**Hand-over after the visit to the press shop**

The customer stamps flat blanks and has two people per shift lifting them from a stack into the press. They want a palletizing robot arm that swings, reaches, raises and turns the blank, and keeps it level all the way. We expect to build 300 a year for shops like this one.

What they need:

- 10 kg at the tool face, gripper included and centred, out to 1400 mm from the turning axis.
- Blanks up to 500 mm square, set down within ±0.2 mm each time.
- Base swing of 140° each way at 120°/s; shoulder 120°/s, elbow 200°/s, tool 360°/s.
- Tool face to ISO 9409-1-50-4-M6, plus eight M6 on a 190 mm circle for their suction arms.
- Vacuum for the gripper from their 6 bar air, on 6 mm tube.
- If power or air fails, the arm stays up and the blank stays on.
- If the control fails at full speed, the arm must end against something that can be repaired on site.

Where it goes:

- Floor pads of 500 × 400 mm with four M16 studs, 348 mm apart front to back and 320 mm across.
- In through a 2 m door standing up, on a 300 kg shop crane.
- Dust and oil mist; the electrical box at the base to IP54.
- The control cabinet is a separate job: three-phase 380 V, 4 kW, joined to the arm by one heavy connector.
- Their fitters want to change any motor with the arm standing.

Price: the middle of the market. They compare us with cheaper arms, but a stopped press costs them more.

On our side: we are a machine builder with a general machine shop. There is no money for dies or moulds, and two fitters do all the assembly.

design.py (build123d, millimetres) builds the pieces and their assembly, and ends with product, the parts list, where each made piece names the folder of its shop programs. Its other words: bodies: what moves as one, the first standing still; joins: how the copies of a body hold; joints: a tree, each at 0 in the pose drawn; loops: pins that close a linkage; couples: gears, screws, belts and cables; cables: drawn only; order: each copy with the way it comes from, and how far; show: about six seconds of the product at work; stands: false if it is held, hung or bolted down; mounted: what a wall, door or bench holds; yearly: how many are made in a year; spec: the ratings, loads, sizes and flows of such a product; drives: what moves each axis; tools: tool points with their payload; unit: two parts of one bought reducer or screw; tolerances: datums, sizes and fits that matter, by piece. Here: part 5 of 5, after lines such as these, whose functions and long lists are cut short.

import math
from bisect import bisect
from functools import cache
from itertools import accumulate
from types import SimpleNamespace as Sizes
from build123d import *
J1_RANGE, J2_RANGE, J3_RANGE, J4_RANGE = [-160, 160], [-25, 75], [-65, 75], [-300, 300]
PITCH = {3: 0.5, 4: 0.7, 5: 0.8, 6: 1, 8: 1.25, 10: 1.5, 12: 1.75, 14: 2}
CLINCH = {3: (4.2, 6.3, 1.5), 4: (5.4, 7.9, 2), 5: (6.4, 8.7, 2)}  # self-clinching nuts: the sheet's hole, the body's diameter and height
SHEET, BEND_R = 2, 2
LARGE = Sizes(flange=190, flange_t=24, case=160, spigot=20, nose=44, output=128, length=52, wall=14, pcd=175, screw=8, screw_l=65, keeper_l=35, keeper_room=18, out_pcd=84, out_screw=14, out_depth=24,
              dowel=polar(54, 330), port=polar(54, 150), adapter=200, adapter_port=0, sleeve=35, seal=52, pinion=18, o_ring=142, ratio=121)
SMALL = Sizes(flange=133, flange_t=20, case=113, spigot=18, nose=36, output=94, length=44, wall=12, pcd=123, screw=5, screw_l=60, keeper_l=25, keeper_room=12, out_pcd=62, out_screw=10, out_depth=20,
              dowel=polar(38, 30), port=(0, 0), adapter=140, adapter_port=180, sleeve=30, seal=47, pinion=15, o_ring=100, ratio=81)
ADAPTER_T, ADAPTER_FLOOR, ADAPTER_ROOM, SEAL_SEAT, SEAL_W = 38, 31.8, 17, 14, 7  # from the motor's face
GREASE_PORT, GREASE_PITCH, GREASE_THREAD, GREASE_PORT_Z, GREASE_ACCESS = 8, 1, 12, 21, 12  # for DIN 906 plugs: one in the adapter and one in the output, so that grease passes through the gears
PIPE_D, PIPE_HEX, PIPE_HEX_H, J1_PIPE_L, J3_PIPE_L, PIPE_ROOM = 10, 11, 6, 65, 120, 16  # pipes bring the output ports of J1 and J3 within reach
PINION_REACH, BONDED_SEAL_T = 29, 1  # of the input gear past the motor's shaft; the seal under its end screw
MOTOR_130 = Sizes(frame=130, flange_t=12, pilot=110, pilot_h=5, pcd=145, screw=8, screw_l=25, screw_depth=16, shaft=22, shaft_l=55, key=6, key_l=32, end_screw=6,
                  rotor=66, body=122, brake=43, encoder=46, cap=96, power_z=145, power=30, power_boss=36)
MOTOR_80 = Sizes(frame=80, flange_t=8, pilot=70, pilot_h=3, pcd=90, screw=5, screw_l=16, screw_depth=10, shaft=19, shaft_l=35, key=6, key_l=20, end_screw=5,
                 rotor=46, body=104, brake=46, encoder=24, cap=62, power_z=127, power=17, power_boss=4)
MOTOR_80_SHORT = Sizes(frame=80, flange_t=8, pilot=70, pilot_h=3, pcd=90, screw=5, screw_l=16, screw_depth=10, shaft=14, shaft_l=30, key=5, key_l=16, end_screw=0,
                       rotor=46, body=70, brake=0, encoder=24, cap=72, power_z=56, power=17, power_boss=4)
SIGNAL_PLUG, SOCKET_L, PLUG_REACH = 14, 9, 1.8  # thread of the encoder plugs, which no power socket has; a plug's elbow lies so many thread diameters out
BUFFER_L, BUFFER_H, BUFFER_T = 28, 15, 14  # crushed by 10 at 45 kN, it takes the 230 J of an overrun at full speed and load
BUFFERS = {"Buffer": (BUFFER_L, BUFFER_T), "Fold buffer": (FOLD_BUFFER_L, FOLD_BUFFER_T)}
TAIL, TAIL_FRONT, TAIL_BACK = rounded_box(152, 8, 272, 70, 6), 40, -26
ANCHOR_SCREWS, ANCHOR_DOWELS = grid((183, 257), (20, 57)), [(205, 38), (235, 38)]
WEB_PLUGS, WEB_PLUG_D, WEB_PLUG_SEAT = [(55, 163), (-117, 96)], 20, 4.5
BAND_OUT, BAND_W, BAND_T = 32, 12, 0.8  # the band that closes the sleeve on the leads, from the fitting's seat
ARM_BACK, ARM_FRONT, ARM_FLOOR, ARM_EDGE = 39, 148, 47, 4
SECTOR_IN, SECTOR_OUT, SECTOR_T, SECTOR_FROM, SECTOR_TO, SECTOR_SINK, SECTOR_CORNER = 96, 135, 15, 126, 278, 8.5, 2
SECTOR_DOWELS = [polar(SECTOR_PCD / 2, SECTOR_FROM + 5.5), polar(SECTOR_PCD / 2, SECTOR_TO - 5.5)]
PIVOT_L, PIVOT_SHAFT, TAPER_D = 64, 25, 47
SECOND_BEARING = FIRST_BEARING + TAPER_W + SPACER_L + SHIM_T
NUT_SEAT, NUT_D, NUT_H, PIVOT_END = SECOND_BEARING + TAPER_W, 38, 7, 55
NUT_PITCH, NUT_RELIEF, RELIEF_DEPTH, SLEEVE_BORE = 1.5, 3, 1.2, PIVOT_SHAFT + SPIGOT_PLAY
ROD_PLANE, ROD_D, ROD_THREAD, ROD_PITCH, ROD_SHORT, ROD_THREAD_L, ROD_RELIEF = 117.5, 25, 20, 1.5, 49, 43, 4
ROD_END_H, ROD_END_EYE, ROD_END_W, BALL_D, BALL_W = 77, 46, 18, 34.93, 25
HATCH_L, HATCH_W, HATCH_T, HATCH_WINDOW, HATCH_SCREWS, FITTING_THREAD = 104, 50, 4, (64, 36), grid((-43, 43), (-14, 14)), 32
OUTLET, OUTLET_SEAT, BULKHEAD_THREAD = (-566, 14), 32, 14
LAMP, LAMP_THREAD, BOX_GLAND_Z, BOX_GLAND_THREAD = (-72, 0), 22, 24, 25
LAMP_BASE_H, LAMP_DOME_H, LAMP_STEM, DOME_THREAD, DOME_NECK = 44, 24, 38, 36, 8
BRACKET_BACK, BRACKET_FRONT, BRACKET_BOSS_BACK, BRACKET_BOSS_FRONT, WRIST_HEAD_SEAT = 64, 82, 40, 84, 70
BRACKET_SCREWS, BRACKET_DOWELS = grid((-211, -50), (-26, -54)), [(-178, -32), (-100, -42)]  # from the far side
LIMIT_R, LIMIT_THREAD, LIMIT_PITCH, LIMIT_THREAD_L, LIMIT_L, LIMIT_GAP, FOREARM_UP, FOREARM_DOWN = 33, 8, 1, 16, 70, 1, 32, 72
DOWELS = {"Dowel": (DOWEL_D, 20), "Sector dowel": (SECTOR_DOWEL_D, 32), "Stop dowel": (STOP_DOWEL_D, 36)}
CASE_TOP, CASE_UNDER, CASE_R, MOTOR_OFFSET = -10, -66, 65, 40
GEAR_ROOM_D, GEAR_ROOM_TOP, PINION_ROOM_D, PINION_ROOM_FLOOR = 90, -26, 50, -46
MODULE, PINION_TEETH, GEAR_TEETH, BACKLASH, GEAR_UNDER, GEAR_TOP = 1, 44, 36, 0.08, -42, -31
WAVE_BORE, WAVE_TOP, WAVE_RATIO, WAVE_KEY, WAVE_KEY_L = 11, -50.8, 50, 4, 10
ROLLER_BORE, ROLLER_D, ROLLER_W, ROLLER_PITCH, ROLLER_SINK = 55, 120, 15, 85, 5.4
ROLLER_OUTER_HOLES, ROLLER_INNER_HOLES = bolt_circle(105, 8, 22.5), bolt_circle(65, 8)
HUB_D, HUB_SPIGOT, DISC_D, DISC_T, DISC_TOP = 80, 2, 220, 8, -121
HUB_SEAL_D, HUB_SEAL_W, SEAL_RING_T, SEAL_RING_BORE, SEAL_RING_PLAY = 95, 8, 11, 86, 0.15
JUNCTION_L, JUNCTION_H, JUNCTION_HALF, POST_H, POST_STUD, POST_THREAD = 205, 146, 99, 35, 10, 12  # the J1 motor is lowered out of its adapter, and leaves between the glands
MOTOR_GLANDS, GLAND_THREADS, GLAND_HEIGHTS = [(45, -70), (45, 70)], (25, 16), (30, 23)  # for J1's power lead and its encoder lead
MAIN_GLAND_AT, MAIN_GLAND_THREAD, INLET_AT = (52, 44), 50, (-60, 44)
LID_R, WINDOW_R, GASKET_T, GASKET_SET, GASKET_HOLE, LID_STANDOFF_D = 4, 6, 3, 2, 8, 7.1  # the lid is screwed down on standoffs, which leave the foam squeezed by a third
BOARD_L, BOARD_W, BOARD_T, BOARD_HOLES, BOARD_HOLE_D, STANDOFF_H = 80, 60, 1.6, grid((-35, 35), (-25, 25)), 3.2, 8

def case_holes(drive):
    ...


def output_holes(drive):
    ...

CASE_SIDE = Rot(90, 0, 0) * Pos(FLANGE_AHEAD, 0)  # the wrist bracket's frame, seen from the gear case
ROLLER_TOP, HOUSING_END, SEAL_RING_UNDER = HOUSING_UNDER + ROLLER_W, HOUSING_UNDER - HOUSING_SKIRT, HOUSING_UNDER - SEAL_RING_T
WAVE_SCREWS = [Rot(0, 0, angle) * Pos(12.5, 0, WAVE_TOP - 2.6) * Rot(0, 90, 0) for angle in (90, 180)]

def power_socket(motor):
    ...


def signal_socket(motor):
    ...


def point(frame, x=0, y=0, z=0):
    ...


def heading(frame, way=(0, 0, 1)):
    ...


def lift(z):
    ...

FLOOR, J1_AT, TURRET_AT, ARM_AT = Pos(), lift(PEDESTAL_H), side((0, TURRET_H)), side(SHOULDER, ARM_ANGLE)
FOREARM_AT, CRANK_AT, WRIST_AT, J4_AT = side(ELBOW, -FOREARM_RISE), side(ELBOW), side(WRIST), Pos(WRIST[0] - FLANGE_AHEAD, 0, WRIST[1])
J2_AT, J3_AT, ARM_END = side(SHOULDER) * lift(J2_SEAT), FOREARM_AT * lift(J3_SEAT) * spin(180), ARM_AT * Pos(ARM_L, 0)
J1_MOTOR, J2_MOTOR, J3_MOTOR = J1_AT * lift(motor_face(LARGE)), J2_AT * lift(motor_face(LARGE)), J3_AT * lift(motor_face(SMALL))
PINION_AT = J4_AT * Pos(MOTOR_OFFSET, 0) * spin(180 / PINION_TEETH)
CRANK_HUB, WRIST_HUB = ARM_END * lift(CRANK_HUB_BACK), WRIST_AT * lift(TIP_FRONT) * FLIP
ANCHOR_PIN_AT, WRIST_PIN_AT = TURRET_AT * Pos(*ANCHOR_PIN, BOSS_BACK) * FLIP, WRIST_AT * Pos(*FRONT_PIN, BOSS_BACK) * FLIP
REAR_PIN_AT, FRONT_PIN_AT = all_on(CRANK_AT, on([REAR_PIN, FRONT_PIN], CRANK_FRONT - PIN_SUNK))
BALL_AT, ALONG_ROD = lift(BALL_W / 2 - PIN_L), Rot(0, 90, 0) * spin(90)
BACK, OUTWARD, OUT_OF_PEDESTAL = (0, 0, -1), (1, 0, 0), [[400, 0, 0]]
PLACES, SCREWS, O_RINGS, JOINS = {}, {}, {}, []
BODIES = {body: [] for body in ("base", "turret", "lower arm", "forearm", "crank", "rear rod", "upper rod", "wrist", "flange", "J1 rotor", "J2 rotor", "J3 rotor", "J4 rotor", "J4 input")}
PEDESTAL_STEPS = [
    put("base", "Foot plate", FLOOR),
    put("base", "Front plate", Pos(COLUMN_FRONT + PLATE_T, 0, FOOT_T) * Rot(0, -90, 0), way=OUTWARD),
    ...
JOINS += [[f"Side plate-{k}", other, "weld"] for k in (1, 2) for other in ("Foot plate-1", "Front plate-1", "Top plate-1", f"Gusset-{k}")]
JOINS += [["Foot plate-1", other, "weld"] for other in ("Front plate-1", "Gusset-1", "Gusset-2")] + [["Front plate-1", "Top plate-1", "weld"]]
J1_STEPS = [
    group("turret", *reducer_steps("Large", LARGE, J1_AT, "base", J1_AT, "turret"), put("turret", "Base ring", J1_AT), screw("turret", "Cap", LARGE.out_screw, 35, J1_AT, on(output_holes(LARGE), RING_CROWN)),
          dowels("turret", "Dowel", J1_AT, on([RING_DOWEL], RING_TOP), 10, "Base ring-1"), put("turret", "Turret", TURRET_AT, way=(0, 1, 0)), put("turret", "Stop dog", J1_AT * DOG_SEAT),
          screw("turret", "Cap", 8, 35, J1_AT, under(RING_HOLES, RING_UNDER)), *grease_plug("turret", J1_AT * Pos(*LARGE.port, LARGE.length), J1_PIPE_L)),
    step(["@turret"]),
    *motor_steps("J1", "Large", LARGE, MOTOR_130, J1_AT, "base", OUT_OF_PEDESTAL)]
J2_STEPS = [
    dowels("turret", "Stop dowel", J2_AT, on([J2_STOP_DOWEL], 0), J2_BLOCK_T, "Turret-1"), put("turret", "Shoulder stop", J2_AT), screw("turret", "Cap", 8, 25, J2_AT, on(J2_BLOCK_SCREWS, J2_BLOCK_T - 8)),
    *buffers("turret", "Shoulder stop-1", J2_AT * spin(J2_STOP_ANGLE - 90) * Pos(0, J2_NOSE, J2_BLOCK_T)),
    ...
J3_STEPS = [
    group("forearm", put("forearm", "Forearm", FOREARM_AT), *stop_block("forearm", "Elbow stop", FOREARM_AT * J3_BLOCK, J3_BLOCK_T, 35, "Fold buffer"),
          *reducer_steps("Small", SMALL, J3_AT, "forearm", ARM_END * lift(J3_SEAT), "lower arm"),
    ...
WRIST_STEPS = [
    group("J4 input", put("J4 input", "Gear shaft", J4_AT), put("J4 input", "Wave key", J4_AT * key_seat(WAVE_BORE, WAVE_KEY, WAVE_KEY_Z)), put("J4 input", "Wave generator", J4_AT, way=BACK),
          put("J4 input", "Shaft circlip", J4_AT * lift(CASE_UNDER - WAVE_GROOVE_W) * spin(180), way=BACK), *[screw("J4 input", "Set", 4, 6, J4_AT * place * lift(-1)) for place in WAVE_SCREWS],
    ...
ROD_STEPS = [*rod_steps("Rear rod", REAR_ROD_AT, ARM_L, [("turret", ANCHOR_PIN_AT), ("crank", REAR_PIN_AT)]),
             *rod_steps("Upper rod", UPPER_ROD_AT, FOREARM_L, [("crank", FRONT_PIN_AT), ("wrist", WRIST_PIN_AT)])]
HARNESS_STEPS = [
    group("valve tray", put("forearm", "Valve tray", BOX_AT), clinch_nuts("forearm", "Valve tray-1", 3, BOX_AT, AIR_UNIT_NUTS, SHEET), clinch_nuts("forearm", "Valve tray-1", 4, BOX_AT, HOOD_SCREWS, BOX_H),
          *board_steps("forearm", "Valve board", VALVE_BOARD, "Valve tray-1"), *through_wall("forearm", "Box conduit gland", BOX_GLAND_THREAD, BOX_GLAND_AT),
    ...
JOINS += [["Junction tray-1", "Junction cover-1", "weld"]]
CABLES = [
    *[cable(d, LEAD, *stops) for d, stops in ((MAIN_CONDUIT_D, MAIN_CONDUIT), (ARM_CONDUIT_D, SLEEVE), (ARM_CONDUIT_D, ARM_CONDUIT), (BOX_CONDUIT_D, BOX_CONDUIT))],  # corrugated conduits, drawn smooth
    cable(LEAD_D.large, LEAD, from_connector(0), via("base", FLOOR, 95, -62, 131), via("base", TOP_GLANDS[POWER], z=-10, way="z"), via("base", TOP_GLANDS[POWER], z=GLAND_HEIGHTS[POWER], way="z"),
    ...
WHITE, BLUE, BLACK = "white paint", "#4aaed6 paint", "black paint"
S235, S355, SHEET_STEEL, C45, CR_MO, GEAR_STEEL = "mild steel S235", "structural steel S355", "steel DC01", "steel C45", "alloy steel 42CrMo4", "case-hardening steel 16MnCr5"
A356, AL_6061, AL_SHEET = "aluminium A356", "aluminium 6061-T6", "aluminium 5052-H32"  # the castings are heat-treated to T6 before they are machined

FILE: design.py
MADE = {
    "Foot plate": (S235, WHITE), "Front plate": (S235, WHITE), "Side plate": (S235, WHITE), "Gusset": (S235, WHITE), "Top plate": (S235, WHITE),
    "Stop block": (CR_MO, "blackened steel"), "Shoulder stop": (C45, "blackened steel"), "Stop sector": (S235, BLACK), "Base ring": (C45, "blackened steel"),
    "Turret": ("ductile iron", BLUE), "Lower arm": (A356, BLUE), "Arm cover": (AL_SHEET, BLUE),
    "Anchor bracket": (A356, WHITE), "Forearm": (A356, WHITE), "Bell crank": (A356, WHITE), "Wrist bracket": (A356, WHITE),
    "Large motor adapter": (C45, "blackened steel"), "Small motor adapter": (AL_6061, "aluminium"),
    "Shoulder plate": (S235, "blackened steel"), "Conduit bridge": (SHEET_STEEL, BLACK), "Conduit stay": (S235, BLACK), "Forearm cover": (AL_SHEET, WHITE),
    "Crank shaft": (CR_MO, "blackened steel"), "Wrist shaft": (CR_MO, "blackened steel"), "Seal sleeve": (GEAR_STEEL, "steel"), "Bearing spacer": (C45, "steel"), "Pivot cap": (AL_6061, "#2b2f36 anodised aluminium"),
    "Gear case": (AL_6061, WHITE), "Flange housing": (AL_6061, "aluminium"), "Output hub": ("aluminium 7075-T6", "#4a4c50 anodised aluminium"), "Tool disc": (AL_6061, "#77736f anodised aluminium"),
    "Gear shaft": (GEAR_STEEL, "steel"), "Motor pinion": (GEAR_STEEL, "steel"),
    "Rear rod": (S355, "zinc steel"), "Upper rod": (S355, "zinc steel"), "Rod pin": (CR_MO, "zinc steel"),
    "Valve tray": (AL_SHEET, WHITE), "Valve hood": (AL_SHEET, WHITE), "Junction tray": (SHEET_STEEL, BLACK), "Junction cover": (SHEET_STEEL, BLACK),
    "Valve board": ("FR4", "green plastic"), "Battery board": ("FR4", "green plastic"), "Battery lid": (SHEET_STEEL, BLACK),
    "Right-hand stud": (S355, "zinc steel"), "Left-hand stud": (S355, "zinc steel"), "Seal ring": (AL_6061, "#2b2f36 anodised aluminium"),
    "Stop dog": (CR_MO, "blackened steel"), "Elbow stop": (CR_MO, "blackened steel"), "Lid gasket": ("foam", "black rubber")}


def bought(name, material, finish, grams, threads=()):
    return {"bought": name, "material": material, "finish": finish, "grams": grams, **({"threads": list(threads)} if threads else {})}


def thread(male, d, z0, z1, pitch=None, frame=FLOOR, **more):
    return {"male": male, "d": d, "pitch": pitch or PITCH[d], "from": point(frame, z=z0), "to": point(frame, z=z1), **more}


def reducer_parts(size, drive, name, grams):
    return {f"{size} reducer case": bought(name, "steel", "blackened steel", grams[0], [thread(False, drive.screw, 0, drive.flange_t, frame=Pos(*hole)) for hole in case_holes(drive)]),
            f"{size} reducer carrier": bought(name, "steel", "steel", grams[1], [*(thread(False, drive.out_screw, drive.length, drive.length - drive.out_depth, frame=Pos(*hole)) for hole in output_holes(drive)),
                                                                                  thread(False, GREASE_PORT, drive.length, drive.length - GREASE_THREAD, GREASE_PITCH, Pos(*drive.port))]),
            f"{size} input gear": bought(name, "steel", "steel", grams[2])}


def motor_parts(size, motor, name, finish, grams):
    power, signal = [thread(True, motor.power, 0, SOCKET_L, 1, power_socket(motor))], [thread(True, SIGNAL_PLUG, 0, SOCKET_L, 1, signal_socket(motor))]
    end = [thread(False, motor.end_screw, motor.shaft_l, motor.shaft_l - 14)] if motor.end_screw else []
    return {f"{size} motor stator": bought(name, "steel", finish, grams[0], [] if motor.brake else power), f"{size} motor rotor": bought(name, "steel", "steel", grams[1], end),
            f"{size} motor encoder": bought(name, "aluminium", BLACK, grams[2], signal), **({f"{size} motor brake": bought(name, "steel", finish, grams[3], power)} if motor.brake else {}),
            f"{size} motor key": bought(f"parallel key DIN6885 A {motor.key} x {motor.key} x {motor.key_l}, steel C45", C45, "steel", round(motor.key ** 2 * motor.key_l * 0.0075))}


def rod_end_parts(hand):
    name = f"female rod end M20 x 1.5, {hand}-hand, bore 20, 42.5 kN"
    return {f"{hand.title()}-hand rod end": bought(name, "steel", "zinc steel", 286, [thread(False, ROD_THREAD, -ROD_END_H, 33 - ROD_END_H, ROD_PITCH, hand=hand)]),
            f"{hand.title()}-hand rod end ball": bought(name, "steel", "steel", 94),
            f"{hand.title()}-hand nut": bought(f"thin hexagon nut M20 x 1.5, {hand}-hand", "steel", "zinc steel", 31, [thread(False, ROD_THREAD, 0, 10, ROD_PITCH, hand=hand)])}


def gland(name, d, grams, pitch=1.5):
    return bought(name, "PA6", "black plastic", grams, [thread(True, d, 0, -9, pitch)])


def panel_nut(d, pitch, across, height, grams):
    return {f"Panel nut M{d}": bought(f"thin panel nut M{d}x{pitch}, hexagon {across}, {height} thick, brass", "brass", "nickel", grams, [thread(False, d, 0, height, pitch)])}


STRAIN_WAVE, CROSSED_ROLLER, TAPER = "strain wave reducer, size 25 cup set with keyed hub, 50 to 1, 39 N m", "bolted crossed roller bearing 55 x 120 x 15, static 29.5 kN", "taper roller bearing 32005, 25 x 47 x 15"
STATUS_LAMP = "LED dome lamp 24 V 1 W, M22"
BOUGHT = {
    **reducer_parts("Large", LARGE, "two-stage cycloidal reducer with main bearings and input gear, 121 to 1, 412 N m, 1029 N m peak, tilting moment 1660 N m", (4300, 4700, 300)),
    **reducer_parts("Small", SMALL, "two-stage cycloidal reducer with main bearings and input gear, 81 to 1, 245 N m, 612 N m peak, tilting moment 784 N m", (1700, 2100, 150)),
    **motor_parts("Large", MOTOR_130, "AC servo motor 1.5 kW, 4.77 N m, 3000 rpm, 130 frame, 24 V brake 12 N m, 17-bit absolute encoder", BLACK, (5000, 2300, 350, 1350)),
    **motor_parts("Small", MOTOR_80, "AC servo motor 1 kW, 3.18 N m, 3000 rpm, 80 frame, 24 V brake 6 N m, 17-bit absolute encoder", BLACK, (2050, 950, 120, 900)),
    **motor_parts("Flange", MOTOR_80_SHORT, "AC servo motor 400 W, 1.27 N m, 3000 rpm, 80 frame, with shaft seal, 17-bit absolute encoder", "aluminium", (1400, 600, 150)),
    **rod_end_parts("right"), **rod_end_parts("left"),
    "Circular spline": bought(STRAIN_WAVE, "steel", "steel", 210), "Flexspline": bought(STRAIN_WAVE, "steel", "steel", 84),
    "Wave generator": bought(STRAIN_WAVE, "steel", "steel", 126, [thread(False, 4, 0, -7, frame=place) for place in WAVE_SCREWS]),
    "Wave key": bought("parallel key DIN6885 A 4 x 4 x 10, steel C45", C45, "steel", 1),
    "Roller bearing outer ring": bought(CROSSED_ROLLER, "steel", "steel", 631),
    "Roller bearing inner ring": bought(CROSSED_ROLLER, "steel", "steel", 369, [thread(False, 5, 0, ROLLER_W, frame=Pos(*hole)) for hole in ROLLER_INNER_HOLES]),
    **{f"{name} bearing {ring} ring": {"bought": f"BEARING {number}"} for name, number in (("Upper", 6801), ("Lower", 688)) for ring in ("inner", "outer")},
    "Taper bearing cup": bought(TAPER, "steel", "steel", 36), "Taper bearing cone": bought(TAPER, "steel", "steel", 74),
    "Circlip": {**bought("circlip for bores DIN472 47 x 1.75", "spring steel", "blackened steel", 8), "flexible": True},
    "Shaft circlip": {**bought("shaft circlip DIN471 11 x 1", "spring steel", "blackened steel", 0.4), "flexible": True},
    "Shim ring": bought("shim ring 25 x 35 x 0.5, steel, DIN 988", "steel", "steel", 1.9),
    "Lock nut": bought("self-locking slotted bearing nut M25 x 1.5", "steel", "steel", 28, [thread(False, PIVOT_SHAFT, 0, NUT_H, NUT_PITCH)]),
    **{f"Shaft seal {drive.sleeve}": bought(f"rotary shaft seal {drive.sleeve} x {drive.seal} x {SEAL_W}, type A, nbr", "rubber NBR", "black rubber", 12) for drive in (LARGE, SMALL)},
    f"Shaft seal {HUB_D}": bought(f"rotary shaft seal {HUB_D} x {HUB_SEAL_D} x {HUB_SEAL_W}, type A, nbr", "rubber NBR", "black rubber", 28),
    "End cap": bought(f"sealing end cap {TAPER_D} x {SEAL_W}, steel-cased, nbr", "rubber NBR", "black rubber", 16),
    **{name: {"bought": f"ORING {inside}x{cord}"} for name, (inside, cord) in O_RINGS.items()},
    **{f"Bonded seal M{d}": bought(f"bonded seal M{d}, {d + 0.7} x {d + 5} x {BONDED_SEAL_T}, nitrile", "steel", "zinc steel", 0.4) for d in (6, 5)},
    "Grease plug": bought("taper screw plug DIN906 M8x1, steel, hexagon socket 4", "steel", "blackened steel", 2.5, [thread(True, GREASE_PORT, 0, -8, GREASE_PITCH)]),
    **{f"Grease pipe {length}": bought(f"grease extension pipe M8 x 1, male and female, {length} long", "steel", "zinc steel", round(0.5 * length),
                                       [thread(True, GREASE_PORT, 0, -8, GREASE_PITCH), thread(False, GREASE_PORT, length, length - GREASE_THREAD, GREASE_PITCH)]) for length in (J1_PIPE_L, J3_PIPE_L)},
    **{name: bought(f"polyurethane pad {length} x {BUFFER_H} x {thickness}, 75 Shore D", "TPU", "black rubber", int(0.0012 * length * BUFFER_H * thickness)) for name, (length, thickness) in BUFFERS.items()},
    "Pin washer": bought("hardened large washer ISO7093 M10, 10.5 x 30 x 2.5", "steel", "blackened steel", 12),
    **{name: bought(f"hardened dowel pin ISO8734 {d} x {length}", "steel", "steel", round(0.0061 * d ** 2 * length)) for name, (d, length) in DOWELS.items()},
    **{f"{shade} web plug": bought("screw plug DIN908 M20 x 1.5", "steel", finish, 42, [thread(True, WEB_PLUG_D, 0, -14, 1.5)]) for shade, finish in (("Dark", "blackened steel"), ("Light", "zinc steel"))},
    "Power plug M30": bought("keyed angle plug M30, 7 poles, 600 V 23 A, motor and brake", "aluminium", BLACK, 140, [thread(False, MOTOR_130.power, 0, SOCKET_L, 1)]),
    "Power plug M17": bought("keyed angle plug M17, 7 poles, 630 V 20 A, motor and brake", "aluminium", BLACK, 45, [thread(False, MOTOR_80.power, 0, SOCKET_L, 1)]),
    "Encoder plug": bought("keyed angle plug M14, 8 poles, 60 V 2 A, shielded", "aluminium", BLACK, 25, [thread(False, SIGNAL_PLUG, 0, SOCKET_L, 1)]),
    "Limit switch": bought(f"inductive proximity switch M{LIMIT_THREAD} x {LIMIT_PITCH}, {LIMIT_L} long, flush, 2 mm on all metals, 24 V 0.3 W, two outputs, IP67", "brass", "nickel", 20,
                           [thread(True, LIMIT_THREAD, 0, LIMIT_L, LIMIT_PITCH)]),
    "Conduit holder": bought("flanged holder for corrugated conduit 30", "PA6", "black plastic", 55), "Arm conduit clip": bought("P-clip for corrugated conduit 30", "PA6", "black plastic", 6),
    "Conduit saddle": bought("two-screw saddle clamp with locking rib for corrugated conduit 30", "PA6-GF30", "black plastic", 14),
    "Band clamp": bought(f"worm-drive hose clamp 25 to 40, DIN 3017, {BAND_W} wide", "stainless steel 304", "steel", 20),
    "Conduit elbow": bought("swivel elbow fitting M32 x 1.5 for corrugated conduit", "PA6", "black plastic", 45, [thread(True, FITTING_THREAD, 0, -8, 1.5)]),
    "Conduit gland": gland("fitting M50 x 1.5 for corrugated conduit 40, with lock ring and strain relief, IP66", MAIN_GLAND_THREAD, 60), "Gland M32": gland("cable gland M32 x 1.5, three ways", FITTING_THREAD, 28),
    "Box conduit gland": gland("fitting M25 x 1.5 for corrugated conduit 18", BOX_GLAND_THREAD, 12),
    "Gland M25": gland("cable gland M25 x 1.5, cable 9 to 17", GLAND_THREADS[0], 16), "Gland M16": gland("cable gland M16 x 1.5, cable 4.5 to 10", GLAND_THREADS[1], 6),
    "Air fitting": gland("push-in bulkhead fitting M14 x 1 for tube 6", BULKHEAD_THREAD, 14, 1),
    **panel_nut(MAIN_GLAND_THREAD, 1.5, 60, 5, 45), **panel_nut(BOX_GLAND_THREAD, 1.5, 30, 3.5, 8), **panel_nut(LAMP_THREAD, 1.5, 27, 3, 6),
    **panel_nut(GLAND_THREADS[1], 1.5, 19, 3, 3), **panel_nut(BULKHEAD_THREAD, 1, 17, 2.5, 2), **panel_nut(LIMIT_THREAD, LIMIT_PITCH, 13, 4, 3),
    "Grommet": bought("push-in rubber grommet 18 for hole 28", "rubber EPDM", "black rubber", 4), "Turret grommet": bought("push-in rubber grommet 28 for hole 36", "rubber NBR", "black rubber", 5),
    "Solenoid valve": bought("twin solenoid valve 24 V 2 x 3 W, 8 bar: supply normally open, blow-off normally closed", "aluminium", "aluminium", 120),
    "Vacuum ejector": bought("vacuum ejector with silencer, non-return valve and blow-off port, nozzle 1.5", "aluminium", "aluminium", 80),
    "Vacuum switch": bought("in-line vacuum switch 24 V 1 W, PNP", "PC", "grey plastic", 45),
    "Vacuum filter": bought("in-line vacuum filter 20 um, 100 l/min, with screw-off bowl, for tube 6", "PC", "grey plastic", 35),
    "Lamp body": bought(STATUS_LAMP, "PC", "black plastic", 35, [thread(True, LAMP_THREAD, 0, -LAMP_STEM, 1.5), thread(False, DOME_THREAD, LAMP_BASE_H, LAMP_BASE_H - DOME_NECK - 2, 1.5)]),
    "Lamp dome": bought(STATUS_LAMP, "PC", "white plastic", 15, [thread(True, DOME_THREAD, LAMP_BASE_H, LAMP_BASE_H - DOME_NECK, 1.5)]),
    "Box post": bought(f"hexagon pillar M6 x {POST_H}, male and female", "steel", "zinc steel", 40, [thread(True, 6, 0, -POST_STUD), thread(False, 6, POST_H, POST_H - POST_THREAD)]),
    "Standoff": {"bought": f"STANDOFF M3x{SHEET + STANDOFF_H}"}, "Lid standoff": {"bought": f"STANDOFF M4x{SHEET + GASKET_SET}"}, **{f"Clinch nut M{d}": {"bought": f"CLINCH M{d}"} for d in CLINCH},
    "Terminal strip": bought("terminal strip, 12 ways, 500 V 24 A", "PA6", "grey plastic", 60),
    "Base connector": bought("heavy-duty connector size 24B, bulkhead housing with gasket and six modules: 8 contacts 690 V 40 A, 8 of 400 V 16 A, 51 of 160 V 10 A", "aluminium", "grey paint", 380),
    "Earth lug": bought("ring terminal M6 for 4 mm2", "copper", "tin", 3), "Toothed washer M6": bought("toothed lock washer DIN6798 A 6.4", "spring steel", "zinc steel", 0.4),
    "Toothed washer M4": bought("toothed lock washer DIN6798 A 4.3", "spring steel", "zinc steel", 0.15),
    **{name: {"bought": f"{standard} M{d}x{length}", "finish": "blackened steel"} for name, (standard, d, length) in SCREWS.items()}}  # cap screws of grade 12.9


def hinge(name, on_body, moves, frame, way=(0, 0, 1), **more):
    return {"name": name, "type": "hinge", "on": on_body, "moves": moves, "at": point(frame), "axis": heading(frame, way), **more}


def geared(axis, drive, size, k):
    return {"follows": f"{axis} rotor", "drive": axis, "ratio": drive.ratio, "between": [f"{size} input gear-{k}", f"{size} reducer carrier-{k}"], "unit": True}


def servo(axis, size, k, rated, peak, speed, brake=True):
    return {"joint": axis, "by": [f"{size} motor stator-{k}", f"{size} motor rotor-{k}"], "rated": rated, "peak": peak, "speed": speed, "brake": brake}


def dowelled(holes, face, depth, frame=FLOOR, beside=12, band=0.02):
    """The seat and the first dowel hole are the datums of the second."""
    seat, (first, second) = point(frame, holes[0][0] + beside, holes[0][1], face), (point(frame, *hole, face + depth) for hole in holes)
    return {"general": "ISO 2768-mK", "datums": [seat, first], "features": [{"at": spot, "position": band} for spot in (first, second)]}


def centred(drive, motor):
    """An adapter holds the motor within 0.03 of the reducer's axis."""
    seat, register, pilot = [drive.adapter / 2 - 3, 0, ADAPTER_T], [drive.case / 2, 0, ADAPTER_T - 3], [motor.pilot / 2, 0, motor.pilot_h / 2 + 1]
    return {"general": "ISO 2768-mK", "datums": [seat, register], "features": [{"at": register, "size": "H7"}, {"at": pilot, "size": "H7", "position": 0.03}]}


product = {
    "name": "Four-axis palletizing robot arm, 1400 mm, 10 kg",
    "yearly": 300,
    "pieces": {**{name: {"folder": name.lower().replace(" ", "_").replace("-", "_"), "material": material, "finish": finish} for name, (material, finish) in MADE.items()}, **BOUGHT},
    "bodies": BODIES,
    "joins": JOINS,

    "joints": [
        hinge("J1", "base", "turret", J1_AT, range=J1_RANGE),
        hinge("J2", "turret", "lower arm", J2_AT, range=J2_RANGE),
        hinge("J3", "lower arm", "forearm", J3_AT, BACK, range=J3_RANGE, after={"J2": 31}),  # the controller limits J2 and J3 together, to a forearm between 70 degrees below level and 30 above, inside the limit switch
        hinge("crank pivot", "lower arm", "crank", CRANK_HUB * lift(SECOND_BEARING)),
        hinge("wrist pivot", "forearm", "wrist", WRIST_HUB * lift(SECOND_BEARING)),
        # a rod's eye is a ball joint, which in use only turns about its pin
        hinge("rear rod eye", "turret", "rear rod", ANCHOR_PIN_AT * BALL_AT),
        hinge("upper rod eye", "crank", "upper rod", FRONT_PIN_AT * BALL_AT),
        hinge("J4", "wrist", "flange", J4_AT * lift(ROLLER_TOP), range=J4_RANGE),
        hinge("J1 rotor", "base", "J1 rotor", J1_MOTOR), hinge("J2 rotor", "turret", "J2 rotor", J2_MOTOR), hinge("J3 rotor", "forearm", "J3 rotor", J3_MOTOR),
        hinge("J4 input", "wrist", "J4 input", J4_AT * lift(GEAR_ROOM_TOP)), hinge("J4 rotor", "wrist", "J4 rotor", PINION_AT * lift(CASE_TOP))],
    "loops": [{"between": [rod, body], "type": "ball", "at": point(pin * BALL_AT), "axis": heading(pin)} for rod, body, pin in (("rear rod", "crank", REAR_PIN_AT), ("upper rod", "wrist", WRIST_PIN_AT))],
    "couples": [
        geared("J1", LARGE, "Large", 1), geared("J2", LARGE, "Large", 2), geared("J3", SMALL, "Small", 1),
        {"follows": "J4 input", "drive": "J4", "ratio": -WAVE_RATIO, "between": ["Wave generator-1", "Flexspline-1"], "unit": True},
        {"follows": "J4 rotor", "drive": "J4 input", "ratio": -GEAR_TEETH / PINION_TEETH, "between": ["Motor pinion-1", "Gear shaft-1"]}],
    "drives": [servo("J1", "Large", 1, 412, 1029, 143.9), servo("J2", "Large", 2, 412, 1029, 141.3), servo("J3", "Small", 1, 205, 510, 248.9), servo("J4", "Flange", 1, 39, 98, 438.7, brake=False)],
    "tools": [{"on": "Tool disc-1", "at": point(J4_AT, z=DISC_TOP - DISC_T), "payload_kg": 10}],
    # Supply, all from the control cabinet (3 x 380 V, 4 kW) through the base connector. The stop button, the gate and the wrist's limit switch act on the cabinet's two-channel stop circuit.
    #   It stops in category 1: the drives brake at their peak torque, J3 within 17 degrees with the rated load; after 0.5 s the brakes drop and the contactors open. In a power cut J3's brake, 486 N m at the joint, stops it in 18.
    #   Drive outputs, 3 x 220 V: J1 and J2 7.5 A, 17 A peak; J3 5.6 A, 14 A peak; J4 2.8 A, 8.4 A peak. Each drive has its breaker, trips on its motor's overload, and limits its torque to the reducer's peak.
    #   At the axes' full speeds the motors turn 2900, 2850, 3360 and 2990 rpm; J3's is then above its rated 3000, and within its limit of 5000.
    #   Brakes, 24 V 3 A, one relay output each: J1 and J2 0.9 A, J3 0.7 A.
    #   Encoders, 5 V 0.15 A each from its drive, RS-485; 3.6 V backup from the battery board.
    #   Tool, 24 V 0.5 A, fused on the valve board: two valve coils of 0.13 A and the lamp, 0.04 A, switched there by MOSFETs from three controller outputs; vacuum switch to a controller input.
    #   Limit switch, 24 V 0.02 A from the stop circuit, to its two inputs; it is on over the land, so a broken lead stops the robot.
    #   Air, 6 bar: inlet, twin valve, ejector, which exhausts outside the box; vacuum: outlet near the wrist, filter, vacuum switch, ejector.
    #   Without power the ejector sucks on, and without air its non-return valve holds the vacuum;
    # Leads: J1 and J2 power, 4 x 2.5 + 2 x 0.5 mm2 with the brake; J3 power, 4 x 1 + 2 x 0.3 mm2 with the brake; J4 power, 4 x 0.75 mm2; an encoder lead of three shielded pairs to each motor;
    #   the tool lead, 6 x 0.34 mm2, by the terminal strip to the valve board, and from there to valve, switch and lamp; the limit switch's lead, 4 x 0.25 mm2; the battery lead; the earth wire, 4 mm2, to its own screw.
    #   The fourth core of each power lead is the earth of its motor, and of the link that the motor is bolted to.
    "cables": CABLES,
    "order": [*PEDESTAL_STEPS, *J1_STEPS, *J2_STEPS, *J3_STEPS, *WRIST_STEPS, *ROD_STEPS, *HARNESS_STEPS],
    "show": [
        {"move": {"J1": -50, "J2": 40, "J3": 15}, "seconds": 1.2}, {"move": {"J2": 52, "J3": 8}, "seconds": 0.6}, {"move": {"J2": 20, "J3": 10}, "seconds": 0.7},
        {"move": {"J1": 115, "J4": 180}, "seconds": 1.5}, {"move": {"J2": 60, "J3": 50}, "seconds": 0.8}, {"move": {"J2": 10, "J3": -10}, "seconds": 0.8}, {"move": {"J1": 0, "J2": 0, "J3": 0, "J4": 0}, "seconds": 1.2}],
    "tolerances": {
        "Turret": dowelled(ANCHOR_DOWELS, TAIL_FRONT, -5), "Anchor bracket": dowelled(ANCHOR_DOWELS, TAIL_FRONT, 5),
        "Gear case": dowelled(BRACKET_DOWELS, BRACKET_BACK, -5, CASE_SIDE), "Wrist bracket": dowelled(BRACKET_DOWELS, BRACKET_BACK, 5),
        "Lower arm": dowelled(SECTOR_DOWELS, ARM_BACK, 5, beside=-9, band=0.03), "Stop sector": dowelled(SECTOR_DOWELS, SECTOR_T, -5, beside=-9, band=0.03),
        "Large motor adapter": centred(LARGE, MOTOR_130), "Small motor adapter": centred(SMALL, MOTOR_80)},
    "stands": False,
    "mounted": ["Foot plate-1"],
    "spec": {"size": [1200, 450, 1760], "grams": 230000, "watts": 4000, "volts": 380, "mates": [["Tool disc-1", "PCD 50"]]}}
